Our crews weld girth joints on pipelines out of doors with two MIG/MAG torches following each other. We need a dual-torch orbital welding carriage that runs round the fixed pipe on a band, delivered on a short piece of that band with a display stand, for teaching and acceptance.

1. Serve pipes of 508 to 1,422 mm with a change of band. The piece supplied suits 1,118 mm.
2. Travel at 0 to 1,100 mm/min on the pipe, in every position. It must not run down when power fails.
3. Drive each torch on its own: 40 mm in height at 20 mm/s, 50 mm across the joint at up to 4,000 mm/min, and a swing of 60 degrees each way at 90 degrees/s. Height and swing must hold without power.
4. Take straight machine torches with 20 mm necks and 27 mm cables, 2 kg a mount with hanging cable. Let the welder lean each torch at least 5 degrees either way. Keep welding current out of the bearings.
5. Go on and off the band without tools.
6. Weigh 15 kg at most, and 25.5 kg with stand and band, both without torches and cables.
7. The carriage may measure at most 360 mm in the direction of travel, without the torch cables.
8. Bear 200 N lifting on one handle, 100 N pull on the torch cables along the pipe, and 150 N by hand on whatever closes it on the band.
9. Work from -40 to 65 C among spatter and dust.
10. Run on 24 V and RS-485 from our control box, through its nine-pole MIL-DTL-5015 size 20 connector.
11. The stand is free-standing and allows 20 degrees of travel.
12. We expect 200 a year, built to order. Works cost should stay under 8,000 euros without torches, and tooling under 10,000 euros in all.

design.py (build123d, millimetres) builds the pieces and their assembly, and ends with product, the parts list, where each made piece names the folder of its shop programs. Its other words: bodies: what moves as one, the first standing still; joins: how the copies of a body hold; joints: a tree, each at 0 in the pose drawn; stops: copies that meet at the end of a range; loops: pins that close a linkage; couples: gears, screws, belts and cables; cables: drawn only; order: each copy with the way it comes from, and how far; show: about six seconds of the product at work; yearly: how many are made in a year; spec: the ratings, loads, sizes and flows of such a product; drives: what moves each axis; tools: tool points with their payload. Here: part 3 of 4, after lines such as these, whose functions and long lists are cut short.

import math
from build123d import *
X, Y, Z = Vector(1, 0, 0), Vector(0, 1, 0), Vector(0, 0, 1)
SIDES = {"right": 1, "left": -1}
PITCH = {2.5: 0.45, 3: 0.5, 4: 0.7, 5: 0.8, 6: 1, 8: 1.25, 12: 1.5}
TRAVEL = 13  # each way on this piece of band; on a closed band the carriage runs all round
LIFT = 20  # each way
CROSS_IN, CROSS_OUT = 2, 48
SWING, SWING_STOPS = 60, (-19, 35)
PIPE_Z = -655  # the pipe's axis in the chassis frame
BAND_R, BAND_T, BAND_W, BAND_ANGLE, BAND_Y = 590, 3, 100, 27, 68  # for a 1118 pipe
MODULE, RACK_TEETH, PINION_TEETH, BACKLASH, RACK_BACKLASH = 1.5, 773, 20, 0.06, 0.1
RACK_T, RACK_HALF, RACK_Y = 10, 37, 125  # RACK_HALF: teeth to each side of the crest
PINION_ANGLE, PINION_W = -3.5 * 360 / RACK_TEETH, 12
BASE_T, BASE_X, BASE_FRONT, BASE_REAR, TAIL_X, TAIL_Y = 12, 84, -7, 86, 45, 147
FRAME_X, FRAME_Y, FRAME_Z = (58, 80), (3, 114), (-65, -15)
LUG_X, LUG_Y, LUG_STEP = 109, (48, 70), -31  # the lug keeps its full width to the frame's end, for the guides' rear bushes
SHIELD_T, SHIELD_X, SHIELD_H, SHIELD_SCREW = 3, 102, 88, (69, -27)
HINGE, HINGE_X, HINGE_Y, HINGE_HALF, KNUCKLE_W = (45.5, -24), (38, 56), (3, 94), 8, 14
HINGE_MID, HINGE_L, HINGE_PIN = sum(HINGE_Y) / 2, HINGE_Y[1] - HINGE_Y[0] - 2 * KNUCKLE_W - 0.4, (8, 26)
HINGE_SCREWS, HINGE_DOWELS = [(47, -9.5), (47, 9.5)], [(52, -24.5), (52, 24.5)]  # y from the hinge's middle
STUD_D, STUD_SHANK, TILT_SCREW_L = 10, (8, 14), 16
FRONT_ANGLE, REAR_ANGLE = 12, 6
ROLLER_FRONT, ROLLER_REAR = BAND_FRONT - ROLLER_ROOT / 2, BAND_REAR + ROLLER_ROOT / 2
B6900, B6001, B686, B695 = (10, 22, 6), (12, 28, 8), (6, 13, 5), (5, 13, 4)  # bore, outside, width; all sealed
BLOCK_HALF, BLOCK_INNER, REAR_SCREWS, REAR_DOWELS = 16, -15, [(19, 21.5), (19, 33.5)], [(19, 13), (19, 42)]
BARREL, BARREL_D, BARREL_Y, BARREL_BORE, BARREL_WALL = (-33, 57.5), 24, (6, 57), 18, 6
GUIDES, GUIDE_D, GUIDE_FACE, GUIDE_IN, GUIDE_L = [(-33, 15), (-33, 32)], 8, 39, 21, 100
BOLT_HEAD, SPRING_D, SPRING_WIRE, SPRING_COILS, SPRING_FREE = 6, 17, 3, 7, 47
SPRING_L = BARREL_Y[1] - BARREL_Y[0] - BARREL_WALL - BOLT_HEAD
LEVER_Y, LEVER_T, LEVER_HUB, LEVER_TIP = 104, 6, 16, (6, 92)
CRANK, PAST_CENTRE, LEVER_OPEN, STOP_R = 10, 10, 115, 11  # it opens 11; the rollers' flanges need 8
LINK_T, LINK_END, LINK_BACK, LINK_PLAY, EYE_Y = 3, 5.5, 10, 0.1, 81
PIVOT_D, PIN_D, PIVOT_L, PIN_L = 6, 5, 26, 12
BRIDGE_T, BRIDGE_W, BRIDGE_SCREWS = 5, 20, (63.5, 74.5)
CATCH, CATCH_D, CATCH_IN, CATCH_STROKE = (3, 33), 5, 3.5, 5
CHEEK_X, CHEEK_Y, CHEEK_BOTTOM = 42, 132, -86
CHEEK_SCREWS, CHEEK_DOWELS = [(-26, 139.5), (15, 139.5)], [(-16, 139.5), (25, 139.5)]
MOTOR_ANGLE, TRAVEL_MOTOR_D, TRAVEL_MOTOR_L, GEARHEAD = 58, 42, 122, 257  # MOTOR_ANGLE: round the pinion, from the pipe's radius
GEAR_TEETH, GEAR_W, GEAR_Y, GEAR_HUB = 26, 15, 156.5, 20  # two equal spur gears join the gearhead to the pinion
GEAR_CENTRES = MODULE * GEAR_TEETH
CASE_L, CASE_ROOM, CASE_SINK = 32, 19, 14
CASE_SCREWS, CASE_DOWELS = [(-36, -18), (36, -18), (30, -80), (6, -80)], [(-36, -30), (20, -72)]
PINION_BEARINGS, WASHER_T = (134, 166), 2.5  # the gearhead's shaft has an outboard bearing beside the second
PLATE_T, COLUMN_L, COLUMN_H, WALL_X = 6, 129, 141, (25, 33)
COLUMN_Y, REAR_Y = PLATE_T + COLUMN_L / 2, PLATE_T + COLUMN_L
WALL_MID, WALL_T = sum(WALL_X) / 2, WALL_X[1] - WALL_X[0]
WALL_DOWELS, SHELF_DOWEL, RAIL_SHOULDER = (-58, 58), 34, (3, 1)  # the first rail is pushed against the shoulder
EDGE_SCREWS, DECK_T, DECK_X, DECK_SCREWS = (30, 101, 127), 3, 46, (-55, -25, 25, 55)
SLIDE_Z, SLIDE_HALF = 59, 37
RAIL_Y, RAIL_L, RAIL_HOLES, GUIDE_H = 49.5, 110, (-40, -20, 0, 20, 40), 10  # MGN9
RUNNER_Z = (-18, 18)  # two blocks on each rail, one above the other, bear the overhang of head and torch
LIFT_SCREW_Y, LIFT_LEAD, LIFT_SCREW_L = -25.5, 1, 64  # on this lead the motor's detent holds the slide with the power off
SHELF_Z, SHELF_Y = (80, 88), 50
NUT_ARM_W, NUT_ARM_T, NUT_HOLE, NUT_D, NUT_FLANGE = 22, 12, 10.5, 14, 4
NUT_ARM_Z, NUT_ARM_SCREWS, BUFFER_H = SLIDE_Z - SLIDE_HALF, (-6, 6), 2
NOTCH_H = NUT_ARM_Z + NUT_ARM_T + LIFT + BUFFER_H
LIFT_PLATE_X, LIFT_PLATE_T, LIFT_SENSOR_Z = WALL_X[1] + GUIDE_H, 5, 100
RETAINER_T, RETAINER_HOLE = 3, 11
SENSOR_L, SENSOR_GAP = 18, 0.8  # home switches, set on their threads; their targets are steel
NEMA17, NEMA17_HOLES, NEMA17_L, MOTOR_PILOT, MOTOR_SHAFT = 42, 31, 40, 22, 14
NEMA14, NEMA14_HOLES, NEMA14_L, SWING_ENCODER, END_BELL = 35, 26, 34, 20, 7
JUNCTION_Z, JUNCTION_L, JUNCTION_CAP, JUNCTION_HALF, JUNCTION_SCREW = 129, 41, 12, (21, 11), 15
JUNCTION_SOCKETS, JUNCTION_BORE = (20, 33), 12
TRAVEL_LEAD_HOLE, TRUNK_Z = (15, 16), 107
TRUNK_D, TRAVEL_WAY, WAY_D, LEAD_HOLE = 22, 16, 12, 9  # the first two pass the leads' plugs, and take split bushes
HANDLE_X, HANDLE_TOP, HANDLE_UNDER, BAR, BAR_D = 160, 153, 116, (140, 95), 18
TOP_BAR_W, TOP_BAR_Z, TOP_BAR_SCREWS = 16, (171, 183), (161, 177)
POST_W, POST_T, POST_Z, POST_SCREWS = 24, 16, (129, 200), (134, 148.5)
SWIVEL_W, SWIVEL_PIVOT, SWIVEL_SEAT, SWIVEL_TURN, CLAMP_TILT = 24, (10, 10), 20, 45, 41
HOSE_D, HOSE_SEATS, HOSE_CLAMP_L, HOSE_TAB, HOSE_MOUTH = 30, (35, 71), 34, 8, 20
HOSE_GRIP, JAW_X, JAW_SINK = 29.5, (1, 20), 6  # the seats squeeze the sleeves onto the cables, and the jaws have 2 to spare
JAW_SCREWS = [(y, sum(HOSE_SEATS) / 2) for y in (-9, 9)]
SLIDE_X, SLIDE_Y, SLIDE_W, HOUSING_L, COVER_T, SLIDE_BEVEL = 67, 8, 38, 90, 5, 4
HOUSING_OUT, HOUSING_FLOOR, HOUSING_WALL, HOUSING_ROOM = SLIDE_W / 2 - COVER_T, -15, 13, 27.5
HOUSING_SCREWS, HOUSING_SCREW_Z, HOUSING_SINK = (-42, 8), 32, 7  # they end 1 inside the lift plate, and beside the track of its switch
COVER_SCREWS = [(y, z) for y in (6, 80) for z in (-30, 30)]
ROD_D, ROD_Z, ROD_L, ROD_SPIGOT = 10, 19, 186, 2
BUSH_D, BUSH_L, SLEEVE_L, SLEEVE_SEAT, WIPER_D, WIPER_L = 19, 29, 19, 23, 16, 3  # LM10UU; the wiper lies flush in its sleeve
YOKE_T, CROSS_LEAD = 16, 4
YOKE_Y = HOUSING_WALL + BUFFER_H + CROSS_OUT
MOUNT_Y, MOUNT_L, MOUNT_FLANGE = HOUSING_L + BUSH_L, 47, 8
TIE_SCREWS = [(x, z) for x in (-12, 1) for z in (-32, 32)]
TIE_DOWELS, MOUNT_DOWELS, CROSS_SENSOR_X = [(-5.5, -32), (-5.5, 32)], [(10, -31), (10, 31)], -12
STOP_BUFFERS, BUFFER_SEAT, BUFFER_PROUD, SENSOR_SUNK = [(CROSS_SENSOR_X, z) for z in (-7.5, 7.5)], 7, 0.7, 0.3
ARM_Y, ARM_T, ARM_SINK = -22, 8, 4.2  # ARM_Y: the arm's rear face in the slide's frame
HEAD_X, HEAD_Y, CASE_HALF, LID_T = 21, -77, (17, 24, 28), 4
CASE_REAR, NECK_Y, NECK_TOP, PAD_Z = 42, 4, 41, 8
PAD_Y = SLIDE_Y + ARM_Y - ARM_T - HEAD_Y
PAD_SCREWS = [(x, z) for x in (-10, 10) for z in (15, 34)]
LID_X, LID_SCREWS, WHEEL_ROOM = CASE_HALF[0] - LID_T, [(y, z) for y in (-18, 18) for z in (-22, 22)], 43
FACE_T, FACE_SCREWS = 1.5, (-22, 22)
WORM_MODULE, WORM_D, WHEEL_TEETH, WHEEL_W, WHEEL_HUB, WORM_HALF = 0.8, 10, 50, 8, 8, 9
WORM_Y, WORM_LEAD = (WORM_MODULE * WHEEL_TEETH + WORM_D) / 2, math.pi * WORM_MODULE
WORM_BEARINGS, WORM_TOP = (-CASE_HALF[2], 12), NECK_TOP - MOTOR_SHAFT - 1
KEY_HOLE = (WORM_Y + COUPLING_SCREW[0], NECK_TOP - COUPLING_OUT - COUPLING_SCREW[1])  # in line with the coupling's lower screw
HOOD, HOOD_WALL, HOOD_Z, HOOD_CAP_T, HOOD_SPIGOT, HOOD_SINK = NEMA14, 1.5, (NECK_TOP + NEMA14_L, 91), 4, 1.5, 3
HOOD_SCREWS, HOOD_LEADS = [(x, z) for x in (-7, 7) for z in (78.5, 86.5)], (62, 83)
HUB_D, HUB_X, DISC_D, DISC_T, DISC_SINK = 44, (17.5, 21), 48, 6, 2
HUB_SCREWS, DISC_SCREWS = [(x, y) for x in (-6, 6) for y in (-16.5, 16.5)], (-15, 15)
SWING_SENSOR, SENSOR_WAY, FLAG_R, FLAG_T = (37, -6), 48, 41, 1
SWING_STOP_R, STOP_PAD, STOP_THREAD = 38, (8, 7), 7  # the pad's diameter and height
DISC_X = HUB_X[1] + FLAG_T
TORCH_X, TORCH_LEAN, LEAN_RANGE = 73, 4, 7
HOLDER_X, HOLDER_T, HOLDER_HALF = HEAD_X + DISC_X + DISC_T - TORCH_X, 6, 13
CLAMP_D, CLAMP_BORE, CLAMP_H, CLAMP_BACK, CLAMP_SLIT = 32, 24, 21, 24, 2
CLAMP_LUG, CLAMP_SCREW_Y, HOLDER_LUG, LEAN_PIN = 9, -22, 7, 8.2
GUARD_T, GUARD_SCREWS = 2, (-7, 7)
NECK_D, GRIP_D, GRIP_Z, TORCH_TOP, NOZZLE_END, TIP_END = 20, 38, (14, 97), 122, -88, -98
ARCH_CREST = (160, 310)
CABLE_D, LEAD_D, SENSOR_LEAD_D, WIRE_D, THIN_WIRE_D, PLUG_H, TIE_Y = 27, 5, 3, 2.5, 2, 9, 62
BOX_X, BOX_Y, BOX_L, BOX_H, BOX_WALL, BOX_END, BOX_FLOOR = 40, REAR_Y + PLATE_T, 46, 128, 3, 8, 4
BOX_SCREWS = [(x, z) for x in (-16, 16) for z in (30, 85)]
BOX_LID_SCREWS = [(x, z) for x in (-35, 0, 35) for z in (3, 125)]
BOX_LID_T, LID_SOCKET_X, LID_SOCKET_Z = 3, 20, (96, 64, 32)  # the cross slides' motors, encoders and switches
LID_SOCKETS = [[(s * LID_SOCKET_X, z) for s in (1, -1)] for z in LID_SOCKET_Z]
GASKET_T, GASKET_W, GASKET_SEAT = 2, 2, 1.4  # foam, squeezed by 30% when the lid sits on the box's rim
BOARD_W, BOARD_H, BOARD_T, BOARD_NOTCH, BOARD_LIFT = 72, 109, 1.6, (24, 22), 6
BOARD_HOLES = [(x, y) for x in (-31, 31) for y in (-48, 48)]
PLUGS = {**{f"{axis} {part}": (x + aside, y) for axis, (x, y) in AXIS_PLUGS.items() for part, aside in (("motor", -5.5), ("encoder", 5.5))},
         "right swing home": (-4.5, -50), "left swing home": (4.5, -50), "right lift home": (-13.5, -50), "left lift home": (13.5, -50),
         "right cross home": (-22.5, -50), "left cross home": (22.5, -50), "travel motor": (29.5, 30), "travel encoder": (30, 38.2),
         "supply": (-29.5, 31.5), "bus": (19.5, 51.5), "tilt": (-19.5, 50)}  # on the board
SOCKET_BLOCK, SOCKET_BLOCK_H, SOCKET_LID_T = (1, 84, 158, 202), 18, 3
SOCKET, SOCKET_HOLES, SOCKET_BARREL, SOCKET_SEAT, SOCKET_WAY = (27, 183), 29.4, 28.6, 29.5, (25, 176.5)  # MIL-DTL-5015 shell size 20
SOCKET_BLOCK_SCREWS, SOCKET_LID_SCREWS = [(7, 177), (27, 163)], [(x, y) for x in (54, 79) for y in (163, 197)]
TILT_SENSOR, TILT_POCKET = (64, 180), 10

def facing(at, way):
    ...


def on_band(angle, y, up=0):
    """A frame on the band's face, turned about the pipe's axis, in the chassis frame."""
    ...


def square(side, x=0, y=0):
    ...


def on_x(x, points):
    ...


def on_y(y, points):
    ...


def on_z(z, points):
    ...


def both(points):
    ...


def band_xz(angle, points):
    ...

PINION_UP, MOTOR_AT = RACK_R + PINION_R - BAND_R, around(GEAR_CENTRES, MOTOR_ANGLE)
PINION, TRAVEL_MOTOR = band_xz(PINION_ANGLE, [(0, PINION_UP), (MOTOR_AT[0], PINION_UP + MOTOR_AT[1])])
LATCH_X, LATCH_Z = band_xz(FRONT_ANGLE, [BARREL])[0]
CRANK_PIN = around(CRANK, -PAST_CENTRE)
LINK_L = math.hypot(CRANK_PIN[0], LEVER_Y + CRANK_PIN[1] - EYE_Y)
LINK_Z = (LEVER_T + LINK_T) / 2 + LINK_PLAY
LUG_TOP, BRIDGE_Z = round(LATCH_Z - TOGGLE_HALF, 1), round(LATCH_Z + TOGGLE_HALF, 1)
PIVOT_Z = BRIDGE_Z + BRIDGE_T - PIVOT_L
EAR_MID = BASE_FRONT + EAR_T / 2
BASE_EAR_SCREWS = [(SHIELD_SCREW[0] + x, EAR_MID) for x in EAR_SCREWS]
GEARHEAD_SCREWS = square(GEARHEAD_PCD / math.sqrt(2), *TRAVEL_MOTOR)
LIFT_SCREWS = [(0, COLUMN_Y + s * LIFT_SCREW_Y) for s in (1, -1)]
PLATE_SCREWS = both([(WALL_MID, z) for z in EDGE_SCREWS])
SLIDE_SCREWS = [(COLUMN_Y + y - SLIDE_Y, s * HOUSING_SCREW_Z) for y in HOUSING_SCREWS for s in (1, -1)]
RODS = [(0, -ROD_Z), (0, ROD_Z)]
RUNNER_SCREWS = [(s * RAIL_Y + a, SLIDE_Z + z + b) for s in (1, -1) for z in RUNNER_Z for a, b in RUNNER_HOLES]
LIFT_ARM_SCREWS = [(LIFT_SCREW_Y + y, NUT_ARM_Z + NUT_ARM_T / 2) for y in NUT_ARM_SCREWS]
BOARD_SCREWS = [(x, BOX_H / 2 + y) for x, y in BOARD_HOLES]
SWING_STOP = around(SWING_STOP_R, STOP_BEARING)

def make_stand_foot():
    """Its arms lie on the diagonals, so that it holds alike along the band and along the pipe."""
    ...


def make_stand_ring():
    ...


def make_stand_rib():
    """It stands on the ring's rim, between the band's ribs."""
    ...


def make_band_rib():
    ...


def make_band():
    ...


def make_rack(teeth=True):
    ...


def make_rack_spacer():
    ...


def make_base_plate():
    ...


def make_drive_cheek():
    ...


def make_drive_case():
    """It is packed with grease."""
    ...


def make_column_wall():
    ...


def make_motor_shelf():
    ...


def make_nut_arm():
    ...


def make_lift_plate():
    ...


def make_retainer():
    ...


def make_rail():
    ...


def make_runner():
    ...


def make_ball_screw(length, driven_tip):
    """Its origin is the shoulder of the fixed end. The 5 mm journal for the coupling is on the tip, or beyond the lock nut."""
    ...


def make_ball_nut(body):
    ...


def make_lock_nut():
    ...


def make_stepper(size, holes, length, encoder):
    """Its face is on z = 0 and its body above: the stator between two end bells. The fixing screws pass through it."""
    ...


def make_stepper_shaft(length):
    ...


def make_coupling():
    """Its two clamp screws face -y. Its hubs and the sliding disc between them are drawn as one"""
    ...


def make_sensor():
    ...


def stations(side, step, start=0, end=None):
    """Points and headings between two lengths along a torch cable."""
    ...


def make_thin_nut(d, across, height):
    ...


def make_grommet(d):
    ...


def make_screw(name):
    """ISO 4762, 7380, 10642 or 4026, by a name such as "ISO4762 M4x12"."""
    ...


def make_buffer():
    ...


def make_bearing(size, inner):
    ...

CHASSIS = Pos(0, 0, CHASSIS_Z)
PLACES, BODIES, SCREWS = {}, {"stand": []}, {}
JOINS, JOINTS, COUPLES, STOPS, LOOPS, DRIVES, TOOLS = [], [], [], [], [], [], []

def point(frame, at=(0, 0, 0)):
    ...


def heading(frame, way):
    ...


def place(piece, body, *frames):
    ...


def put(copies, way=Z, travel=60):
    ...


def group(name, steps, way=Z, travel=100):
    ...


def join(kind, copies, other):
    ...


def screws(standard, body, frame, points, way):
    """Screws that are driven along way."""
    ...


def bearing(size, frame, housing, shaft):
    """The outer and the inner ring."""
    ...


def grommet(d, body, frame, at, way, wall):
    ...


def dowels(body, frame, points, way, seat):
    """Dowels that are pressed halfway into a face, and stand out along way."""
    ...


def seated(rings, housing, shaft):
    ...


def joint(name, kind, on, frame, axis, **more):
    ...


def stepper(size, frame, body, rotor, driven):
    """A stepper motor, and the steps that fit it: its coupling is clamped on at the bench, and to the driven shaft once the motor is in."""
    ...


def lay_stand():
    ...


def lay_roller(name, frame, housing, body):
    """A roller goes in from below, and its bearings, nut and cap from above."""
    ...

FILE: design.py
def lay_toggle(name, s, frame):
    """The latch's lever, links, rod end and catch. The left side's flat pieces are the right side's turned over."""
    lever, link, latch, catch = (f"{name} {body}" for body in ("lever", "link", "latch", "catch"))
    over = Rot(0, 90 - 90 * s, 0)
    pivot, eye = CHASSIS * Pos(s * LATCH_X, LEVER_Y, LATCH_Z), CHASSIS * Pos(s * LATCH_X, EYE_Y, LATCH_Z)
    crank, lock = pivot * Pos(s * CRANK_PIN[0], CRANK_PIN[1]), pivot * Pos(s * CATCH[0], CATCH[1], -LEVER_T / 2) * Rot(0, 0, 90 - 90 * s)
    along = over * Rot(0, 0, 90 + math.degrees(math.asin(-CRANK_PIN[0] / LINK_L)))
    handle = place("Latch lever", lever, pivot * over * Pos(0, 0, -LEVER_T / 2))
    lower, upper = (place("Latch link", link, eye * Pos(0, 0, z) * along) for z in (-LINK_Z, LINK_Z))
    pins = join("press", join("press", place("Link pin", link, *[at * Pos(0, 0, -PIN_L / 2) for at in (eye, crank)]), lower), upper)
    body, bolt = place("Catch body", lever, lock), place("Catch pin", catch, lock)
    axle, stop = (join("press", place(piece, "carriage", CHASSIS * Pos(s * x, LEVER_Y, PIVOT_Z)), frame) for piece, x in (("Pivot pin", LATCH_X), ("Stop pin", LATCH_X - STOP_R)))
    bridge = place("Latch bridge", "carriage", CHASSIS * Pos(s * LATCH_X, LEVER_Y, BRIDGE_Z + BRIDGE_T / 2) * over * Pos(0, 0, -BRIDGE_T / 2))
    joint(lever, "hinge", "carriage", pivot, -s * Z, range=[0, LEVER_OPEN], after={catch: CATCH_STROKE}, holds_by=bolt + bridge)
    joint(catch, "slide", lever, lock, -Z, range=[0, CATCH_STROKE], holds_by=bolt + body)
    joint(link, "hinge", lever, crank, Z)
    joint(latch, "slide", "carriage", CHASSIS * Pos(s * LATCH_X, LUG_Y[1], LATCH_Z), -Y)
    LOOPS.append({"between": [link, latch], "at": point(eye), "axis": [0, 0, 1]})
    STOPS.extend({"joint": lever, "at": at, "between": handle + stop} for at in (0, LEVER_OPEN))
    STOPS.extend({"joint": catch, "at": at, "between": bolt + body} for at in (0, CATCH_STROKE))
    return [put(axle + stop),
            *group(f"{name} toggle", [put(lower), put(pins), put(handle), put(place("Rod end", latch, eye)), put(upper), put(body + bolt, -Z)]),
            put(bridge), screws("ISO7380 M5x16", "carriage", CHASSIS, [(s * x, LEVER_Y, BRIDGE_Z + BRIDGE_T) for x in BRIDGE_SCREWS], -Z)]


def lay_side(name, s):
    """A side frame with its hinge, its rear roller and the latch's toggle, and the ear that locks its tilt."""
    sided = lambda points: [(s * x, y) for x, y in points]
    frame, middle = place(f"{name.title()} side frame", "carriage", CHASSIS), CHASSIS * Pos(0, HINGE_MID) * Rot(0, 0, 90 - 90 * s)
    hinge, rear = place("Hinge block", "carriage", middle), CHASSIS * on_band(s * REAR_ANGLE, ROLLER_REAR) * Rot(0, 0, 90 - 90 * s)
    stud = CHASSIS * facing((s * SHIELD_SCREW[0], FRAME_Y[0], SHIELD_SCREW[1]), -Y)
    tilt_screw = lambda way: screws(f"ISO4026 M6x{TILT_SCREW_L}", "carriage", CHASSIS, [Vector(s * SHIELD_SCREW[0], EAR_MID, SHIELD_SCREW[1]) - way * (STUD_D / 2 + TILT_SCREW_L)], way)
    steps = [put(frame), put(join("press", place("Tilt stud", "carriage", stud), frame), -Y, 30), put(hinge)]
    for way, pin, bush in zip((Y, -Y), HINGE_Y, (LUG_Y[0], FRAME_Y[1])):
        steps += [put(join("press", place("Hinge pin", "carriage", CHASSIS * facing((s * HINGE[0], pin, HINGE[1]), way)), hinge), -way),
                  put(join("press", place("Guide bush", "carriage", *[CHASSIS * facing(p, way) for p in on_y(bush, sided(band_xz(FRONT_ANGLE, GUIDES)))]), frame), -way, 30)]
    steps += [dowels("carriage", middle, on_z(-BASE_T, HINGE_DOWELS), Z, hinge), dowels("carriage", rear, on_y(-s * BLOCK_HALF, REAR_DOWELS), s * Y, frame),
              *group(f"{name} rear block", lay_roller(f"{name} rear roller", rear, place("Rear block", "carriage", rear), "carriage"), Y),
              screws("ISO4762 M5x45", "carriage", rear, on_y(s * BLOCK_HALF, REAR_SCREWS), -s * Y), *lay_toggle(name, s, frame)]
    return [*group(f"{name} side", steps, -Z), screws("ISO4762 M5x16", "carriage", middle, on_z(-5.2, HINGE_SCREWS), -Z),
            put(place("Clamp ear", "carriage", CHASSIS * Pos(s * SHIELD_SCREW[0], BASE_FRONT)), -Y),
            screws("ISO7380 M4x20", "carriage", CHASSIS, on_z(0, sided(BASE_EAR_SCREWS)), -Z), tilt_screw(-Z), tilt_screw(Z)]


def lay_latch(name, s):
    """A front roller in its housing; it closes the carriage on the band."""
    latch, frame = f"{name} latch", CHASSIS * on_band(s * FRONT_ANGLE, ROLLER_FRONT)
    housing = place(f"{name.title()} roller housing", latch, frame)
    rods = place("Guide rod", latch, *[frame * facing((s * x, GUIDE_FACE - GUIDE_IN, z), Y) for x, z in GUIDES])
    head = CHASSIS * facing((s * LATCH_X, ROLLER_FRONT + BARREL_Y[0] + BOLT_HEAD, LATCH_Z), -Y)
    steps = lay_roller(f"{name} front roller", frame, housing, latch) + [put(join("glue", rods, housing), Y)]  # retaining compound
    return group(f"{name} front housing", steps, -Y, 130) + [put(place("Latch spring", latch, head * Pos(0, 0, -SPRING_L)), -Y),
                                                        put(place("Draw bolt", latch, head * Rot(0, 0, 90)), -Y, 80)]

def lay_travel_drive():
    axle, toward = CHASSIS * on_band(PINION_ANGLE, 0, PINION_UP), 180 + MOTOR_ANGLE
    on_axle = lambda y: axle * Location(Plane((0, y, 0), x_dir=-Z, z_dir=Y))
    on_motor = lambda y: on_axle(y) * Rot(0, 0, toward) * Pos(GEAR_CENTRES, 0) * Rot(0, 0, toward + 180 + 180 / GEAR_TEETH)  # turned into mesh
    cheek, case = place("Drive cheek", "carriage", CHASSIS), place("Drive case", "carriage", CHASSIS)
    pinion = place("Pinion shaft", "pinion", on_axle(RACK_Y))
    front, rear = (seated(bearing(6001, on_axle(y), "carriage", "pinion"), seat, pinion) for y, seat in zip(PINION_BEARINGS, (cheek, case)))
    motor = place("Travel motor", "carriage", CHASSIS * Location(Plane((TRAVEL_MOTOR[0], CHEEK_Y, TRAVEL_MOTOR[1]), x_dir=X, z_dir=Y)))
    shaft = place("Travel motor shaft", "travel rotor", on_motor(CHEEK_Y))
    outer, inner = bearing(6001, on_motor(PINION_BEARINGS[1]), "carriage", "travel rotor")
    outboard = join("press", outer, case) + join("glue", inner, shaft)  # a slip fit on the shaft; retaining compound keeps the ring from creeping
    driven = place("Travel gear", "pinion", on_axle(GEAR_Y))
    driver = join("glue", place("Travel gear", "travel rotor", on_motor(GEAR_Y)), shaft)  # keyed, and locked with retaining compound
    end = PINION_BEARINGS[1] + B6001[2]
    joint("pinion", "hinge", "carriage", on_axle(RACK_Y), Z)
    joint("travel rotor", "hinge", "carriage", on_motor(CHEEK_Y), Z)
    COUPLES.append({"follows": "pinion", "drive": "travel", "ratio": RACK_TEETH / PINION_TEETH, "between": pinion + ["Rack-1"]})
    COUPLES.append({"follows": "travel rotor", "drive": "pinion", "ratio": -1, "between": driver + driven})
    # 6 N m running and 8 N m peak at the pinion; 1100 mm/min on the pipe. The band turns the rollers; they are not coupled here
    DRIVES.append({"joint": "travel", "by": motor + shaft, "rated": 232, "peak": 309, "speed": 1.9, "brake": True})
    steps = [put(cheek), put(front, Y), put(pinion, -Y), put(motor + shaft, -Y),
             screws("ISO4762 M4x16", "carriage", CHASSIS, on_y(TAIL_Y - 5, GEARHEAD_SCREWS), -Y),
             put(place("Pinion key", "pinion", on_axle(GEAR_Y) * Pos(3.5, 0, 0)), heading(axle, -Z)), put(driven, Y), put(driver, Y),
             dowels("carriage", CHASSIS, on_y(TAIL_Y, CASE_DOWELS), Y, cheek), dowels("carriage", CHASSIS, on_z(-BASE_T, CHEEK_DOWELS), Z, cheek),
             *group("drive case", [put(case), put(rear, -Y), put(outboard, -Y)], Y),
             screws("ISO4762 M4x25", "carriage", CHASSIS, on_y(TAIL_Y + CASE_L - CASE_SINK, CASE_SCREWS), -Y),
             put(place("End washer", "pinion", on_axle(end)), Y), screws("ISO7380 M4x10", "pinion", on_axle(end), [(0, 0, WASHER_T)], -Z)]
    return group("travel drive", steps, -Z) + [screws("ISO4762 M5x16", "carriage", CHASSIS, on_z(-5.2, CHEEK_SCREWS), -Z)]


def column(s):
    return CHASSIS * Pos(0, COLUMN_Y) * Rot(0, 0, 90 - 90 * s)


def lay_lift(name, s, base, shelf):
    """A lift screw, and the dowelled wall that guides its slide. The nut is tightened once the plate hangs on the rails, and the motor follows
    once the shelf is in; the coupling is clamped below the shelf, from the column's open end."""
    frame, lift, rotor = column(s), f"{name} lift", f"{name} lift screw"
    axis, out = frame * Pos(0, LIFT_SCREW_Y), heading(frame, X)
    screw = place("Lift screw", rotor, axis * Pos(0, 0, 2 * B686[2] - BASE_T))
    nut = place("Lift nut", lift, axis * Pos(0, 0, NUT_ARM_Z + NUT_ARM_T))
    arm, wall = place("Nut arm", lift, axis * Pos(0, 0, NUT_ARM_Z)), place("Column wall", "carriage", frame)
    buffers = place("Buffer", "carriage", axis * facing((WALL_MID, 0, 0), -Z), axis * Pos(WALL_MID, 0, NOTCH_H))
    rails = [frame * Pos(WALL_X[1], y, SLIDE_Z) for y in (RAIL_Y, -RAIL_Y)]
    motor, fitting = stepper(42, axis * Pos(0, 0, SHELF_Z[1]), "carriage", rotor, screw)
    steps = [put(seated(bearing(686, axis * Pos(0, 0, z - BASE_T), "carriage", rotor), base, screw), -Z) for z in (B686[2], 0)]
    steps += [put(place("Retainer", "carriage", axis * Pos(0, 0, -BASE_T)), -Z),
              screws("ISO7380 M3x8", "carriage", axis, [(0, y, -BASE_T - RETAINER_T) for y in (RETAINER_HOLE, -RETAINER_HOLE)], Z),
              put(join("glue", buffers[:1], base)),
              *group(rotor, [put(screw + nut), put(arm, -Z)]), put(place("Lock nut", rotor, axis * facing((0, 0, -BASE_T), -Z)), -Z),
              dowels("carriage", frame, [(WALL_MID, y, 0) for y in WALL_DOWELS], Z, base),
              *group(f"{name} wall", [
                  put(wall), *[put(place("Rail", "carriage", at) + place("Runner", lift, *[at * Pos(0, 0, z) for z in RUNNER_Z]), out) for at in rails],
                  screws("ISO4762 M3x8", "carriage", frame, on_x(WALL_X[0] + 4, [(y, SLIDE_Z + z) for y in (RAIL_Y, -RAIL_Y) for z in RAIL_HOLES]), X),
                  put(join("glue", buffers[1:], wall), -Z)], Z, 150),
              screws("ISO4762 M4x16", "carriage", frame, [(WALL_MID, y, 4.2 - BASE_T) for y in (-RAIL_Y, 0, RAIL_Y)], Z),
              put(place("Lift plate", lift, frame), out),
              screws("ISO10642 M3x8", lift, frame, on_x(LIFT_PLATE_X + LIFT_PLATE_T, RUNNER_SCREWS), -X),
              screws("ISO10642 M4x12", lift, frame, on_x(LIFT_PLATE_X + LIFT_PLATE_T, LIFT_ARM_SCREWS), -X),
              screws("ISO4762 M3x12", lift, axis, both([(NUT_HOLE, 0, NUT_ARM_Z + NUT_ARM_T + NUT_FLANGE)]), -Z)]
    later = [dowels("carriage", frame, [(WALL_X[0], SHELF_DOWEL, sum(SHELF_Z) / 2)], X, shelf),
             screws("ISO4762 M4x16", "carriage", frame, [(WALL_X[1], y, sum(SHELF_Z) / 2) for y in (LIFT_SCREW_Y, -LIFT_SCREW_Y)], -X),
             put(place("Home sensor", "carriage", frame * facing((LIFT_PLATE_X - SENSOR_GAP, 0, LIFT_SENSOR_Z), X)), out),
             put(place("Sensor nut", "carriage", frame * facing((WALL_X[1], 0, LIFT_SENSOR_Z), X)), out),
             *fitting, screws("ISO4762 M3x45", "carriage", axis, on_z(SHELF_Z[1] + NEMA17_L, square(NEMA17_HOLES)), -Z)]
    joint(lift, "slide", "carriage", frame * Pos(WALL_X[1] + 4.5, 0, SLIDE_Z), Z, range=[-LIFT, LIFT])
    joint(rotor, "hinge", "carriage", axis * Pos(0, 0, B686[2] - BASE_T), Z)
    COUPLES.append({"follows": rotor, "drive": lift, "ratio": -360 / LIFT_LEAD, "between": screw + nut, "unit": True})
    STOPS.extend({"joint": lift, "at": at, "between": arm + [buffer]} for at, buffer in zip((-LIFT, LIFT), buffers))
    DRIVES.append({"joint": lift, "by": motor, "rated": 150, "peak": 400, "speed": 20})
    return steps, later


def slide_frame(s):
    return CHASSIS * Pos(s * SLIDE_X, SLIDE_Y, SLIDE_Z) * Rot(0, 90 - 90 * s, 0)


def lay_cross(name, s):
    frame, lift, cross, rotor = slide_frame(s), f"{name} lift", f"{name} cross", f"{name} cross screw"
    along = lambda x, y, z, way: frame * Location(Plane((x, y, z), x_dir=Z, z_dir=way))
    out, rear = heading(frame, X), MOUNT_Y + MOUNT_L
    housing, bearings = place("Slide housing", lift, frame), place("Bearing block", lift, frame * Pos(0, HOUSING_L))
    screw = place("Cross screw", rotor, along(0, MOUNT_Y - 2 * B686[2], 0, -Y))
    nut, yoke = place("Cross nut", cross, along(0, YOKE_Y + YOKE_T, 0, Y)), place("Yoke", cross, frame * Pos(0, YOKE_Y))
    buffer = join("glue", place("Buffer", lift, along(9, HOUSING_WALL, 0, -Y)), housing)
    pads = join("glue", place("Buffer", lift, *[along(x, HOUSING_L + BUFFER_H - BUFFER_PROUD, z, Y) for x, z in STOP_BUFFERS]), bearings)
    motor, fitting = stepper(42, along(0, rear, 0, Y), lift, rotor, screw)
    steps = [put(housing), put(buffer, Y)]
    for _, z in RODS:
        sleeve = join("glue", place("Bush sleeve", lift, along(0, 0, z, -Y)), housing)  # retaining compound
        wiper = join("press", place("Wiper", lift, along(0, WIPER_L - SLEEVE_L, z, -Y)), sleeve)
        bush = join("glue", place("Linear bush", lift, along(0, HOUSING_WALL, z, -Y)), sleeve)  # retaining compound
        steps += group(sleeve[0], [put(sleeve), put(bush, Y), put(wiper, -Y)], -Y)
    steps += group(rotor, [put(screw + nut), put(yoke, -Y, 100),
                           screws("ISO4762 M3x12", cross, frame, [(0, YOKE_Y + YOKE_T + NUT_FLANGE, z) for z in (NUT_HOLE, -NUT_HOLE)], -Y)], Y)
    steps += [dowels(lift, frame, on_y(HOUSING_L, TIE_DOWELS), Y, housing),
              *group(f"{name} bearing block", [
                  put(bearings), put(join("glue", place("Linear bush", lift, *[along(0, HOUSING_L, z, Y) for _, z in RODS]), bearings), Y),
                  *[put(seated(bearing(686, along(0, MOUNT_Y - k * B686[2], 0, Y), lift, rotor), bearings, screw), Y) for k in (2, 1)],
                  put(pads, -Y), put(join("glue", place("Home sensor", lift, along(CROSS_SENSOR_X, HOUSING_L + SENSOR_SUNK, 0, -Y)), bearings), -Y)], Y),  # thread locker
              put(place("Push rod", cross, *[along(0, ARM_Y - ROD_SPIGOT, z, Y) for _, z in RODS]), -Y, 200),
              screws("ISO4026 M4x8", cross, frame, [(ROD_D / 2 + 7.5, YOKE_Y + YOKE_T / 2, z) for _, z in RODS], -X),
              dowels(lift, frame, on_y(MOUNT_Y, MOUNT_DOWELS), Y, bearings), put(place("Motor mount", lift, frame * Pos(0, MOUNT_Y)), Y),
              screws("ISO4762 M4x45", lift, frame, on_y(MOUNT_Y + MOUNT_FLANGE, TIE_SCREWS), -Y),
              put(place("Lock nut", rotor, along(0, MOUNT_Y, 0, Y)), Y), *fitting,
              screws("ISO4762 M3x45", lift, frame, on_y(rear + NEMA17_L, square(NEMA17_HOLES)), -Y)]
    joint(cross, "slide", lift, frame * Pos(0, HOUSING_L / 2, ROD_Z), -Y, range=[-CROSS_IN, CROSS_OUT])
    joint(rotor, "hinge", lift, along(0, MOUNT_Y - B686[2], 0, Y), Z)
    COUPLES.append({"follows": rotor, "drive": cross, "ratio": 360 / CROSS_LEAD, "between": screw + nut, "unit": True})
    STOPS.extend([{"joint": cross, "at": CROSS_OUT, "between": yoke + buffer}, {"joint": cross, "at": -CROSS_IN, "between": yoke + pads[:1]}])
    DRIVES.append({"joint": cross, "by": motor, "rated": 100, "peak": 250, "speed": 67})
    return group(f"{name} slide", steps, out) + [
        screws("ISO4762 M3x30", lift, frame, on_x(HOUSING_OUT - HOUSING_SINK, SLIDE_SCREWS), -X), put(place("Slide cover", lift, frame), out),
        screws("ISO7380 M3x10", lift, frame, on_x(SLIDE_W / 2, COVER_SCREWS), -X)]


def head_frame(s):
    return CHASSIS * Pos(s * HEAD_X, HEAD_Y)


def torch_frame(s):
    return CHASSIS * Pos(s * TORCH_X, HEAD_Y) * Rot(0, -s * TORCH_LEAN, 0)


def lay_head(name, s):
    frame, cross, swing, rotor, torch = head_frame(s), f"{name} cross", f"{name} swing", f"{name} worm", f"{name} torch"
    axle = lambda x, way=s: frame * Location(Plane((s * x, 0, 0), x_dir=way * Y, z_dir=way * X))
    keyed = axle(0)
    upright, out, over = frame * Pos(0, WORM_Y), s * X, Rot(0, 90 - 90 * s, 0)
    case, worm = place("Gear case", cross, frame), place("Worm", rotor, upright * Rot(0, 0, -90))
    outer, inner = place("Gear lid", cross, axle(LID_X)), place("Gear lid", cross, axle(-LID_X, -s))
    shaft, wheel = place("Swing shaft", swing, keyed), place("Worm wheel", swing, keyed)
    lid_screws = lambda way: screws("ISO10642 M3x8", cross, frame, on_x(way * CASE_HALF[0], LID_SCREWS), -way * X)
    motor, fitting = stepper(35, upright * Pos(0, 0, NECK_TOP) * Rot(0, 0, 90), cross, rotor, worm)
    flag = place("Swing flag", swing, frame * Location(Plane((s * (HUB_X[1] + FLAG_T / 2) - FLAG_T / 2, 0, 0), x_dir=Y, z_dir=X)))
    seat = frame * facing((s * CASE_HALF[0], *SWING_STOP), out)
    stop, unscrewed = place("Swing stop", f"{name} stop", seat), 360 * math.ceil((STOP_THREAD + DISC_X - CASE_HALF[0]) / PITCH[4])
    hood, arm = place("Hood", cross, upright), slide_frame(s).position + Vector(0, ARM_Y)
    low, high = (seated(bearing(695, upright * Pos(0, 0, z), cross, rotor), case, worm) for z in WORM_BEARINGS)
    steps = [put(case), put(high, -Z), *group(f"{name} outer lid", [put(outer), put(seated(bearing(6900, axle(WHEEL_HUB), cross, swing), outer, shaft), -out)], out),
             lid_screws(s), put(shaft, out), put(place("Wheel key", swing, keyed * Pos(3.2, 0, 0)), heading(keyed, X), 5), put(wheel, -out),
             *group(f"{name} inner lid", [put(inner), put(seated(bearing(6900, axle(-WHEEL_HUB, -s), cross, swing), inner, shaft), out)], -out),
             lid_screws(-s), put(place("End washer", swing, axle(-WHEEL_HUB - B6900[2], -s)), -out),
             screws("ISO7380 M4x10", swing, axle(-WHEEL_HUB - B6900[2], -s), [(0, 0, WASHER_T)], -Z)]
    steps += [{**put(worm, -Z), "lead": WORM_LEAD, "at": point(upright)}, put(low, -Z),
              put(place("Retainer", cross, upright * Pos(0, 0, WORM_BEARINGS[0])), -Z),
              screws("ISO7380 M3x8", cross, upright, [(0, y, WORM_BEARINGS[0] - RETAINER_T) for y in (RETAINER_HOLE, -RETAINER_HOLE)], Z),
              put(place("Face plate", cross, frame * Pos(0, -CASE_HALF[1])), -Y),
              screws("ISO7380 M4x6", cross, frame, [(0, -CASE_HALF[1] - FACE_T, z) for z in FACE_SCREWS], Y),
              *fitting,
              screws("ISO4762 M3x40", cross, upright, on_z(HOOD_Z[0], square(NEMA14_HOLES)[2:]), -Z),
              screws("ISO7380 M4x6", cross, frame, on_x(CASE_HALF[0], [KEY_HOLE]), -X),
              put(place("Home sensor", cross, frame * facing((s * (HUB_X[1] - SENSOR_GAP), *SWING_SENSOR), out)), out),
              put(place("Sensor nut", cross, frame * facing((s * CASE_HALF[0], *SWING_SENSOR), out)), out),
              put(stop, out, 30), put(flag, out),
              *group(f"{name} hood", [put(hood), put(place("Plug bracket", cross, upright * Pos(0, HOOD_WALL - HOOD / 2))),
                                      screws("ISO7380 M2.5x5", cross, upright, on_y(-HOOD / 2, HOOD_SCREWS), Y),
                                      grommet(LEAD_HOLE, cross, upright, (0, HOOD / 2, HOOD_LEADS[1]), Y, hood)]),
              put(place("Hood cap", cross, upright * Pos(0, 0, HOOD_Z[1]))),
              screws("ISO4762 M3x60", cross, upright, on_z(HOOD_Z[1] + HOOD_CAP_T - HOOD_SINK, square(NEMA14_HOLES)[:2]), -Z),
              put(place(f"{name.title()} head arm", cross, Pos(arm)), Y),
              screws("ISO4762 M4x12", cross, frame, on_y(PAD_Y + ARM_T - ARM_SINK, PAD_SCREWS), -Y)]

    level, leaning = CHASSIS * Pos(s * TORCH_X, HEAD_Y) * over, torch_frame(s)
    holder, clamp = place("Torch holder", swing, level), place("Torch clamp", torch, leaning * over)
    pin = join("press", place("Dowel 3x12", torch, leaning * over * facing((LEAN_PIN, CLAMP_BACK - 6, 0), Y)), clamp)
    guard = level * Pos(0, 0, -s * (HOLDER_HALF + GUARD_T / 2) + GUARD_T / 2)
    lock = screws("ISO4762 M6x16", torch, leaning, [(0, CLAMP_BACK + HOLDER_LUG, 0)], -Y)
    steps += group(f"{name} holder", [
        put(holder), put(place("Insulator", swing, axle(DISC_X)), -out),
        screws("ISO10642 M4x10", swing, axle(DISC_X), [(x, 0, DISC_SINK) for x in DISC_SCREWS], Z),
        *group(f"{name} clamp", [put(clamp), put(pin, Y)], -Y), lock], out)
    steps += [screws("ISO10642 M3x8", swing, axle(DISC_X), on_z(DISC_T - DISC_SINK, HUB_SCREWS), -Z), put(place("Spatter guard", swing, guard), -Z),
              screws("ISO7380 M3x6", swing, level, [(HOLDER_X + HOLDER_T / 2, y, -s * (HOLDER_HALF + GUARD_T)) for y in GUARD_SCREWS], s * Z)]
    steps = group(f"{name} head", steps, -Y) + [screws("ISO10642 M5x16", cross, Pos(arm), on_y(-ARM_T, RODS), Y)]

    up, sleeve = heading(leaning, Z), join("clamp", place("Torch sleeve", torch, leaning), clamp)
    parts = [place(piece, torch, leaning)[0] for piece in ("Torch neck", "Torch grip", "Torch nut")] + place(f"{name.title()} torch cable", torch, CHASSIS)
    lever = leaning * over * Location(Plane((CLAMP_LUG, CLAMP_SCREW_Y, 0), x_dir=(0, 0.95, -0.3 * s), z_dir=X))
    bush = join("press", place("Nozzle insulator", torch, leaning), parts)
    last = [put(sleeve, up), put(join("clamp", parts[:1], sleeve) + parts[1:], up, 120), put(place("Clamp lever", torch, lever), heading(lever, Z)),
            put(place("Contact tip", torch, leaning), heading(leaning, -Z), 15), put(bush, heading(leaning, -Z), 90),
            put(join("press", place("Nozzle", torch, leaning), bush), heading(leaning, -Z), 90)]
    joint(f"{name} stop", "screw", cross, seat, Z, pitch=PITCH[4], range=[0, unscrewed], comes_out=True)
    joint(swing, "hinge", cross, frame, X, range=[-SWING, SWING], after={f"{name} stop": unscrewed})
    joint(rotor, "hinge", cross, upright, Z)
    joint(torch, "hinge", swing, leaning * Pos(0, CLAMP_BACK), s * Y, range=[TORCH_LEAN - LEAN_RANGE, TORCH_LEAN + LEAN_RANGE], holds_by=lock["put"] + holder)
    COUPLES.append({"follows": rotor, "drive": swing, "ratio": -WHEEL_TEETH, "between": worm + wheel})
    STOPS.extend({"joint": torch, "at": TORCH_LEAN + d, "between": pin + holder} for d in (-LEAN_RANGE, LEAN_RANGE))
    # The worm passes 30% of the motor's 0.12 N m at full speed, and of its 0.18 N m at rest. It has no brake: the worm locks itself
    DRIVES.append({"joint": swing, "by": motor, "rated": 1.8, "peak": 2.7, "speed": 90, "brake": True})
    TOOLS.append({"on": clamp[0], "at": point(leaning, (0, 0, TIP_END)), "payload_kg": 2})
    return steps, last


SWIVEL = CHASSIS * Pos(0, BOX_Y + POST_T / 2, POST_Z[1]) * Rot(0, 0, -SWIVEL_TURN)
HOSE_CLAMP = SWIVEL * Pos(-(SWIVEL_W + HOSE_TAB) / 2, *SWIVEL_PIVOT) * Rot(-CLAMP_TILT, 0, 0)
BOARD = CHASSIS * Location(Plane((0, BOX_Y + BOX_FLOOR + BOARD_LIFT, BOX_H / 2), x_dir=-X, z_dir=Y))


def lay_junction(_, s):
    frame = column(s) * Pos(WALL_X[1], 0, JUNCTION_Z)
    return [put(place("Junction block", "carriage", frame), s * X), put(place("Junction cap", "carriage", frame * Pos(JUNCTION_L, 0)), s * X),
            screws("ISO4762 M4x55", "carriage", frame, [(JUNCTION_L + JUNCTION_CAP - 5, y, 0) for y in (JUNCTION_SCREW, -JUNCTION_SCREW)], -X),
            *[put(place(f"Lead socket {poles}", "carriage", frame * Pos(x, 0, JUNCTION_HALF[1]))) for x, poles in zip(JUNCTION_SOCKETS, (8, 4))],
            put(place("Deck", "carriage", column(s) * Pos(0, 0, COLUMN_H))),
            screws("ISO7380 M3x8", "carriage", column(s), [(WALL_MID, y, COLUMN_H + DECK_T) for y in DECK_SCREWS], -Z)]


def lay_handles():
    top = place("Top bar", "carriage", CHASSIS)
    return [*group("rear plate", [put(place("Rear plate", "carriage", CHASSIS * Pos(0, REAR_Y))),
                                  put(place("Post", "carriage", CHASSIS * Pos(0, BOX_Y + POST_T / 2)), Y),
                                  screws("ISO4762 M4x16", "carriage", CHASSIS, [(0, REAR_Y, z) for z in POST_SCREWS], Y)], Y),
            screws("ISO10642 M4x12", "carriage", CHASSIS, on_y(BOX_Y, PLATE_SCREWS), -Y),
            put(place("Front plate", "carriage", CHASSIS), -Y), screws("ISO7380 M4x12", "carriage", CHASSIS, on_y(0, PLATE_SCREWS), Y),
            put(top), screws("ISO7380 M4x12", "carriage", CHASSIS, [(0, 0, z) for z in TOP_BAR_SCREWS], Y),
            screws("ISO4762 M4x20", "carriage", CHASSIS, [(0, BOX_Y + POST_T - 4.2, TOP_BAR_SCREWS[1])], -Y),
            put(place("Handle bar", "carriage", *[CHASSIS * facing(p, Y) for p in on_y(PLATE_T, both([BAR]))])),
            screws("ISO7380 M8x20", "carriage", CHASSIS, on_y(0, both([BAR])), Y), screws("ISO7380 M8x20", "carriage", CHASSIS, on_y(BOX_Y, both([BAR])), -Y),
            {"put": join("tie", place("Cable tie", "carriage", CHASSIS * Pos(0, TIE_Y)), top), "in_place": "tied"}]


def lay_electronics():
    """The control socket, its lid and its block are bedded in silicone. That and the split bush's lips round the leads are left out"""
    box, top = CHASSIS * Pos(0, BOX_Y), CHASSIS * Pos(0, 0, BOX_H)
    lid, face, floor = top * Pos(0, 0, SOCKET_BLOCK_H), BOX_L + BOX_LID_T, SOCKET_BLOCK_H - TILT_POCKET
    socket = lid * Pos(*SOCKET, SOCKET_LID_T)
    case, adapter = place("Board box", "carriage", box), place("Socket block", "carriage", top)
    return [put(case, Y), screws("ISO4762 M4x10", "carriage", box, on_y(BOX_FLOOR, BOX_SCREWS), -Y), grommet(TRUNK_D, "carriage", box, (0, BOX_FLOOR, TRUNK_Z), Y, case),
            put(place("Standoff", "carriage", *[box * facing(p, Y) for p in on_y(BOX_FLOOR, BOARD_SCREWS)]), Y),
            put(join("glue", place("Heat pad", "carriage", box * Pos(0, BOX_FLOOR)), case), Y),
            put(place("Carriage board", "carriage", BOARD), Y), screws("ISO4762 M3x5", "carriage", BOARD, on_z(BOARD_T, BOARD_HOLES), -Z),
            put(join("glue", place("Box gasket", "carriage", box * Pos(0, BOX_L - GASKET_SEAT)), case), Y),
            *group("box lid", [put(place("Box lid", "carriage", box * Pos(0, BOX_L))),
                               *[put(place(f"Lead socket {poles}", "carriage", *[box * facing(p, Y) for p in on_y(face, row)]), Y) for row, poles in zip(LID_SOCKETS, (4, 6, 3))]], Y),
            screws("ISO7380 M3x10", "carriage", box, on_y(face, BOX_LID_SCREWS), -Y),
            put(adapter), screws("ISO4762 M4x16", "carriage", top, on_z(SOCKET_BLOCK_H - 9, SOCKET_BLOCK_SCREWS), -Z),
            grommet(WAY_D, "carriage", top, (*SOCKET_WAY, 3), Z, adapter),
            put(place("Tilt sensor", "carriage", top * Pos(*TILT_SENSOR, floor))),
            screws("ISO7380 M3x10", "carriage", top * Pos(*TILT_SENSOR, floor), both([(8, 0, 5)]), -Z),
            put(place("Socket lid", "carriage", lid)), screws("ISO7380 M3x10", "carriage", lid, on_z(SOCKET_LID_T, SOCKET_LID_SCREWS), -Z),
            put(place("Control socket", "carriage", socket)), screws("ISO4762 M3x12", "carriage", socket, on_z(2.5, square(SOCKET_HOLES)), -Z),
            put(place("Socket cap", "carriage", socket)),
            put(place("Swivel", "carriage", SWIVEL)), screws("ISO4762 M6x30", "carriage", SWIVEL, [(0, 0, SWIVEL_SEAT)], -Z),
            put(place("Hose clamp", "carriage", HOSE_CLAMP), heading(HOSE_CLAMP, -X)),
            screws("ISO4762 M6x20", "carriage", HOSE_CLAMP, [(-HOSE_TAB / 2, 0, 0)], X)]


def lay_out():
    each = lambda lay: [step for name, s in SIDES.items() for step in lay(name, s)]
    order = lay_stand()
    JOINTS.append({"name": "travel", "type": "hinge", "on": "stand", "moves": "carriage", "at": point(CHASSIS, (0, BAND_Y, PIPE_Z)),
                   "axis": [0, 1, 0], "range": [-TRAVEL, TRAVEL]})
    base, shelf = place("Base plate", "carriage", CHASSIS), place("Motor shelf", "carriage", column(1) * Pos(0, 0, SHELF_Z[0]))
    right, left = (lay_lift(name, s, base, shelf) for name, s in SIDES.items())
    steps = [put(base), *each(lay_side), grommet(TRAVEL_WAY, "carriage", CHASSIS, (*TRAVEL_LEAD_HOLE, 0), Z, base), *right[0], *left[0],
             put(shelf, Z, 80), *right[1], *left[1]]
    steps += lay_travel_drive() + each(lay_cross) + each(lay_junction) + lay_handles() + lay_electronics()
    order += group("carriage", steps, Y, 200) + each(lay_latch)
    order += [put(place("Shield", "carriage", CHASSIS * Pos(0, BASE_FRONT)), -Y),
              screws("ISO7380 M5x10", "carriage", CHASSIS, on_y(BASE_FRONT - SHIELD_T, both([SHIELD_SCREW])), Y)]
    right, left = (lay_head(name, s) for name, s in SIDES.items())
    conduits = [put(join("clamp", place(f"{name} conduit", "carriage", CHASSIS), ["Hose clamp-1"]), heading(HOSE_CLAMP, -X), 40) for name in ("Lower", "Upper")]
    jaw = [put(place("Hose jaw", "carriage", HOSE_CLAMP), heading(HOSE_CLAMP, -X), 40),
           screws("ISO4762 M4x25", "carriage", HOSE_CLAMP, on_x(JAW_SINK - JAW_X[1], JAW_SCREWS), X)]
    return order + right[0] + left[0] + left[1] + right[1] + conduits + jaw


def cable(d, *stretches, finish="black rubber"):
    """Each stretch is (body, frame, points); a point may be followed by its heading."""
    through = [[body, point(frame, p[:3]), *([heading(frame, Vector(p[3:]).normalized())] if p[3:] else [])] for body, frame, points in stretches for p in points]
    runs = [(Vector(b[1]) - Vector(a[1])).normalized() for a, b in zip(through, through[1:])]
    for here, before, after in zip(through, runs[:1] + runs, runs + runs[-1:]):
        if len(here) < 3:
            here.append([round(v, 4) for v in (before + after).normalized()])
    return {"d": d, "finish": finish, "through": through}


def fixed(*points, side=1):
    return "carriage", CHASSIS, [(side * p[0], *p[1:3], *([side * p[3], *p[4:]] if p[3:] else [])) for p in points]


def plug(name):
    return "carriage", BOARD, [(*PLUGS[name], PLUG_H, 0, 0, -1)]


def trunk(side, x, z, name):
    """Through the rear plate and the board's notch, and over the drivers to a plug."""
    across, along = PLUGS[name]
    return (fixed((x, REAR_Y, TRUNK_Z + z, 0, 1, 0), (x, BOX_Y + 14, TRUNK_Z + z, 0, 1, 0), side=side),
            ("carriage", BOARD, [(-side * x, 26 + z, 25 + z, 0, -1, 0), (across, along + 14, 24 + z, 0, -1, 0)]), plug(name))


def torch_cables():
    """Over the crest of the arch, through the clamp's sleeves, and away over the floor."""
    along = lambda body, rows: (body, CHASSIS, [(*at, *way) for at, way in rows])
    floor = {1: [(190, 406, 130), (238, 520, 0, 0.2, 1, 0), (249, 770, 0), (232, 1050, 0), (182, 1310, 0), (260, 1600, 0), (520, 1810, 0)],
             -1: [(160, 405, 140), (180, 560, 0, -0.05, 1, 0), (181, 815, 0), (205, 960, 10), (245, 1080, 29), (337, 1367, 0), (520, 1640, 0)]}
    return [cable(CABLE_D, along(f"{name} torch", stations(s, 40, 0, ARCH_CREST[0])[-1:]), along("carriage", stations(s, 40, ARCH_CREST[1])),
                  ("stand", Pos(0, 0, CABLE_D / 2), floor[s])) for name, s in SIDES.items()]


def swing_leads(name, s):
    """The swing motor's lead, and the encoder's, which the switch joins in the hood: over the top bar to the junction block, and on to the board."""
    near, far = (WALL_X[1] + x for x in JUNCTION_SOCKETS)
    socket, low, high = JUNCTION_Z + JUNCTION_HALF[1], TOP_BAR_Z[1] + LEAD_D / 2, TOP_BAR_Z[1] + 1.5 * LEAD_D
    head = lambda *points: (f"{name} cross", head_frame(s), [(s * p[0], *p[1:3], s * p[3], *p[4:]) for p in points])
    enters = lambda way, x, z, end: head(*[(x, WORM_Y - way * y, z, 0, way, 0) for y in (HOOD / 2 + 4, end / 2)])
    tie = lambda z: fixed((2.6, TIE_Y + 6, z, 0, -1, 0), (2.6, TIE_Y - 10, z, 0, -1, 0), (3, 2, z + 3, 0, -1, -0.2), side=s)
    loop = lambda *points: (f"{name} cross", CHASSIS, points)
    arches = {1: [[(86, 92, 190), (62, 100, 216), (18, 96, 203)], [(68, 88, 183), (48, 98, 203), (16, 94, 193)]],
              -1: [[(62, 84, 174), (38, 104, 194), (14, 96, 202)], [(50, 82, 168), (30, 98, 184), (12, 92, 191)]]}[s]
    front = {1: [(-26, -48, 160), (-32, -78, 120), (-22, -94, 80), (2, -102, 60)], -1: [(-34, -45, 160), (-40, -76, 120), (-42, -96, 80), (-32, -100, 60)]}[s]
    leads = [cable(LEAD_D, fixed((far, COLUMN_Y, socket + 7, 0, 0, 1), *arches[0], side=s), tie(high), fixed(front[0]), loop(*front[1:]), enters(1, 0, HOOD_LEADS[0], NEMA14)),
             cable(LEAD_D, fixed((near, COLUMN_Y, socket + 7, 0, 0, 1), *arches[1], side=s), tie(low), fixed((10, -44, 168), side=s),
                   loop((s * 18, -42, 128), (s * 21, -8, 100)), enters(-1, 0, HOOD_LEADS[1] + 1.1, SWING_ENCODER)),
             cable(THIN_WIRE_D, head((HUB_X[1] - SENSOR_GAP - SENSOR_L, *SWING_SENSOR, -1, 0, 0), (-4, CASE_REAR + 1, SWING_SENSOR[1], 0, 1, 0.2), (0, SENSOR_WAY, PAD_Z, 0, 0, 1),
                                     (0, SENSOR_WAY, NECK_TOP, 0, 0, 1), (0, SENSOR_WAY + 5, HOOD_Z[0] - 2, 0, 0, 1)), enters(-1, 0, HOOD_LEADS[1] - 2.5, SWING_ENCODER))]
    for k, (x, to) in enumerate(((near, "encoder"), (far, "motor"))):
        inside = fixed((x, COLUMN_Y + 3 * k - 1.5, socket - 5, -0.7, 0, -0.7), (x - 10, COLUMN_Y + 3 * k - 1.5, JUNCTION_Z + 1, -1, 0, 0),
                       (WALL_X[0], COLUMN_Y + 3 * k - 1.5, JUNCTION_Z + 3, -1, 0, 0.2), (17 + 2 * k, 80, 135 - 2 * k, 0, 1, 0), (20.5 + 2.6 * k, 112, 133, 0, 1, 0),
                       (14 + k, 122 + k, 122 - 2 * k), side=s)
        leads.append(cable(WIRE_D, inside, *trunk(s, 4.5 + 2.6 * k, 3 - 2.6 * k, f"{name} swing {to}")))
    switch = fixed((near - 2, COLUMN_Y + 1.5, socket - 5, -0.9, 0, -0.5), (near - 12, COLUMN_Y + 1.5, JUNCTION_Z - 1.5, -1, 0, 0), (WALL_X[0] + 2, COLUMN_Y + 2, JUNCTION_Z - 0.5, -1, 0.2, 0.1),
                   (21, 81, 130, 0, 1, 0), (23, 112, 129, 0, 1, 0), (16, 121, 116), side=s)
    return leads + [cable(THIN_WIRE_D, switch, *trunk(s, 7.8, -2.6, f"{name} swing home"))]

def slide_leads(name, s):
    """The lift's home switch; the cross slide's motor, encoder and home switch, with slack for the lift."""
    slide = lambda *points: (f"{name} lift", slide_frame(s), points)
    socket = lambda z, *ys: fixed(*[(LID_SOCKET_X, BOX_Y + BOX_L + BOX_LID_T + y, z, 0, -1, 0) for y in ys], side=s)
    motor, encoder, switch = LID_SOCKET_Z
    motor_top = (f"{name} lift", CHASSIS, [(s * 56, SLIDE_Y + MOUNT_Y + MOUNT_L + NEMA17_L - END_BELL / 2, SLIDE_Z + NEMA17 / 2, 0, 0, 1)])
    over = lambda to, high: ("carriage", BOARD, [(PLUGS[to][0], PLUGS[to][1] + 16, high, 0, -1, 0)])
    lift_home = fixed((LIFT_PLATE_X - SENSOR_GAP - SENSOR_L, COLUMN_Y, LIFT_SENSOR_Z, -1, 0, 0), (8, COLUMN_Y, 116, 0, 0, 1), (10, 73, 133), (18.5, 96, 137.5, 0, 1, 0), (10, 120, 130), side=s)
    return [cable(SENSOR_LEAD_D, lift_home, *trunk(s, 3.6, 6.5, f"{name} lift home")),
            cable(LEAD_D, slide((0, MOUNT_Y + MOUNT_L + NEMA17_L + 12, 0, 0, 1, 0)), fixed((46, 266, 62), side=s), socket(encoder, 27, 7)),
            cable(SENSOR_LEAD_D, socket(encoder, -5), plug(f"{name} cross encoder")),
            cable(LEAD_D, motor_top, fixed((54, 226, 118), (38, 252, 110), side=s), socket(motor, 27, 7)),
            cable(4, socket(motor, -5), over(f"{name} cross motor", 23), plug(f"{name} cross motor")),
            cable(SENSOR_LEAD_D, slide((CROSS_SENSOR_X, HOUSING_L + SENSOR_SUNK + SENSOR_L, 0, 0, 1, 0), (CROSS_SENSOR_X - 0.7, MOUNT_Y, 0, 0, 1, 0), (-15, MOUNT_Y + 14, 0), (-24, MOUNT_Y + 42, 0, 0, 1, 0), (-24, 186, 0, 0, 1, 0)),
                  fixed((34, 244, 44), side=s), socket(switch, 27, 7)),
            cable(WIRE_D, socket(switch, -5), plug(f"{name} cross home"))]


def inner_leads():
    """The travel and lift motors' leads, and apart from them their encoders'; the supply, the line and the inclinometer."""
    (x, y), (way_x, way_y), encoder = TRAVEL_LEAD_HOLE, SOCKET_WAY, SHELF_Z[1] + NEMA17_L + 10
    rise = lambda aside, to: [(x, y + aside, z, 0, 0, 1) for z in (TRAVEL_MOTOR[1] + TRAVEL_MOTOR_D / 2, to)]
    beside = [(23, along, SHELF_Z[1] + 4, 0, 1, 0) for along in (62, 116)]  # between the lift motors and the wall
    travel = fixed(*rise(-1.6, 116), (22.5, 36, 138.5, 0, 1, 0), (22.5, 106, 138.5, 0, 1, 0), (15, 122, 128), (6, 123, 111),
                   (4, REAR_Y, TRUNK_Z - 5, 0, 1, 0), (4, BOX_Y + 16, TRUNK_Z - 5, 0, 1, 0), (-14, 176, 99, -1, 0, -0.4))
    travel_encoder = fixed(*rise(2, 76), (21, 19.5, 89), (23, 32, SHELF_Z[1] + 4, 0, 1, 0), *beside, (12, 126, 96),
                           (0, REAR_Y, TRUNK_Z - 8, 0, 1, 0), (0, BOX_Y + 16, TRUNK_Z - 8, 0, 1, 0), (-16, 172, 104, -1, 0, 0.3))
    right = fixed((NEMA17 / 2, LIFT_SCREWS[0][1] + 5, SHELF_Z[1] + 4, 0.5, 1, 0), *beside, (12, 126, 98), side=-1)
    right_encoder = fixed((-12, LIFT_SCREWS[0][1] + 9, encoder, -0.6, 0.8, 0), (-22.5, 80, 138.5, 0, 1, 0), (-22.5, 106, 138.5, 0, 1, 0), (-15, 122, 128), (-6, 123, 111))
    left = fixed((0, LIFT_SCREWS[1][1] + NEMA17 / 2, TRUNK_Z, 0, 1, 0))
    left_encoder = fixed((0, LIFT_SCREWS[1][1] + 15, encoder - 4, 0, 1, 0), (0, 123, 123, 0, 0.2, -1))
    line = fixed((SOCKET[0] - 2, way_y - 3.4, BOX_H + 11, 0, 0, -1), (way_x, way_y - 3.4, BOX_H - BOX_END, 0, 0, -1), (12, 176, 113, -1, 0, 0), (-9, 174, 115, -1, -0.3, 0))
    return [cable(4, travel, plug("travel motor")), cable(SENSOR_LEAD_D, travel_encoder, plug("travel encoder")),
            cable(SENSOR_LEAD_D, right, *trunk(-1, 4, -5, "right lift motor")), cable(SENSOR_LEAD_D, right_encoder, *trunk(1, 0, -4, "right lift encoder")),
            cable(4, left, *trunk(1, 0, 0, "left lift motor")), cable(SENSOR_LEAD_D, left_encoder, *trunk(1, 0, 4.2, "left lift encoder")),
            cable(SENSOR_LEAD_D, line, plug("bus")),
            cable(6, fixed((SOCKET[0], way_y + 1, BOX_H + 11, 0, 0, -1), (way_x + 2, way_y + 1, BOX_H - BOX_END, 0, 0, -1)), plug("supply")),
            cable(WIRE_D, fixed((TILT_SENSOR[0] - 12, TILT_SENSOR[1], BOX_H + 9.5, -1, 0, 0), (32, 179.5, BOX_H + 9.4, -1, -0.3, 0), (way_x - 3, way_y - 1, BOX_H, 0, 0, -1),
                                (way_x - 3, way_y - 1, BOX_H - BOX_END, 0, 0, -1)), plug("tilt"))]


def lay_cables():
    return torch_cables() + [lead for name, s in SIDES.items() for lead in swing_leads(name, s) + slide_leads(name, s)] + inner_leads()


ORDER = lay_out()


def copies(piece, shape):
    return [frame * shape for frame in PLACES[piece]]


if __name__ == "__main__":
    assembly = Compound(children=[
        *copies("Stand foot", make_stand_foot()),  # Stand foot
        *copies("Stand ring", make_stand_ring()),  # Stand ring
        *copies("Stand rib", make_stand_rib()),  # Stand rib
        *copies("Band rib", make_band_rib()),  # Band rib
        *copies("Cap screw M5x20", make_screw("ISO4762 M5x20")),  # Cap screw M5x20
        *copies("Band", make_band()),  # Band
        *copies("Band screw", make_screw("ISO10642 M3x10")),  # Band screw
        *copies("Rack spacer", make_rack_spacer()),  # Rack spacer
        *copies("Rack", make_rack()),  # Rack
        *copies("Cap screw M4x30", make_screw("ISO4762 M4x30")),  # Cap screw M4x30
        *copies("Base plate", make_base_plate()),  # Base plate
        *copies("Lift screw", make_ball_screw(LIFT_SCREW_L, True)),  # Lift screw
        *copies("Lift nut", make_ball_nut(NUT_ARM_T)),  # Lift nut
        *copies("Nut arm", make_nut_arm()),  # Nut arm
        *copies("Column wall", make_column_wall()),  # Column wall
        *copies("Buffer", make_buffer()),  # Buffer
        *copies("Stepper 42", make_stepper(NEMA17, NEMA17_HOLES, NEMA17_L, 30)),  # Stepper 42
        *copies("Stepper shaft 42", make_stepper_shaft(NEMA17_L)),  # Stepper shaft 42
        *copies("Coupling", make_coupling()),  # Coupling
        *copies("Bearing 686 outer", make_bearing(B686, False)),  # Bearing 686 outer
        *copies("Bearing 686 inner", make_bearing(B686, True)),  # Bearing 686 inner
        *copies("Retainer", make_retainer()),  # Retainer
        *copies("Button screw M3x8", make_screw("ISO7380 M3x8")),  # Button screw M3x8
        *copies("Cap screw M3x12", make_screw("ISO4762 M3x12")),  # Cap screw M3x12
        *copies("Lock nut", make_lock_nut()),  # Lock nut
        *copies("Rail", make_rail()),  # Rail
        *copies("Runner", make_runner()),  # Runner
        *copies("Cap screw M3x8", make_screw("ISO4762 M3x8")),  # Cap screw M3x8
        *copies("Cap screw M4x16", make_screw("ISO4762 M4x16")),  # Cap screw M4x16
        *copies("Cap screw M3x45", make_screw("ISO4762 M3x45")),  # Cap screw M3x45
        *copies("Home sensor", make_sensor()),  # Home sensor
        *copies("Sensor nut", make_thin_nut(5, 8, 2.7)),  # Sensor nut
        *copies("Lift plate", make_lift_plate()),  # Lift plate
        *copies("Countersunk screw M3x8", make_screw("ISO10642 M3x8")),  # Countersunk screw M3x8
        *copies("Countersunk screw M4x12", make_screw("ISO10642 M4x12")),  # Countersunk screw M4x12
        *copies("Grommet 16", make_grommet(TRAVEL_WAY)),  # Grommet 16
        *copies("Motor shelf", make_motor_shelf()),  # Motor shelf
        *copies("Drive cheek", make_drive_cheek()),  # Drive cheek
        *copies("Drive case", make_drive_case()),  # Drive case
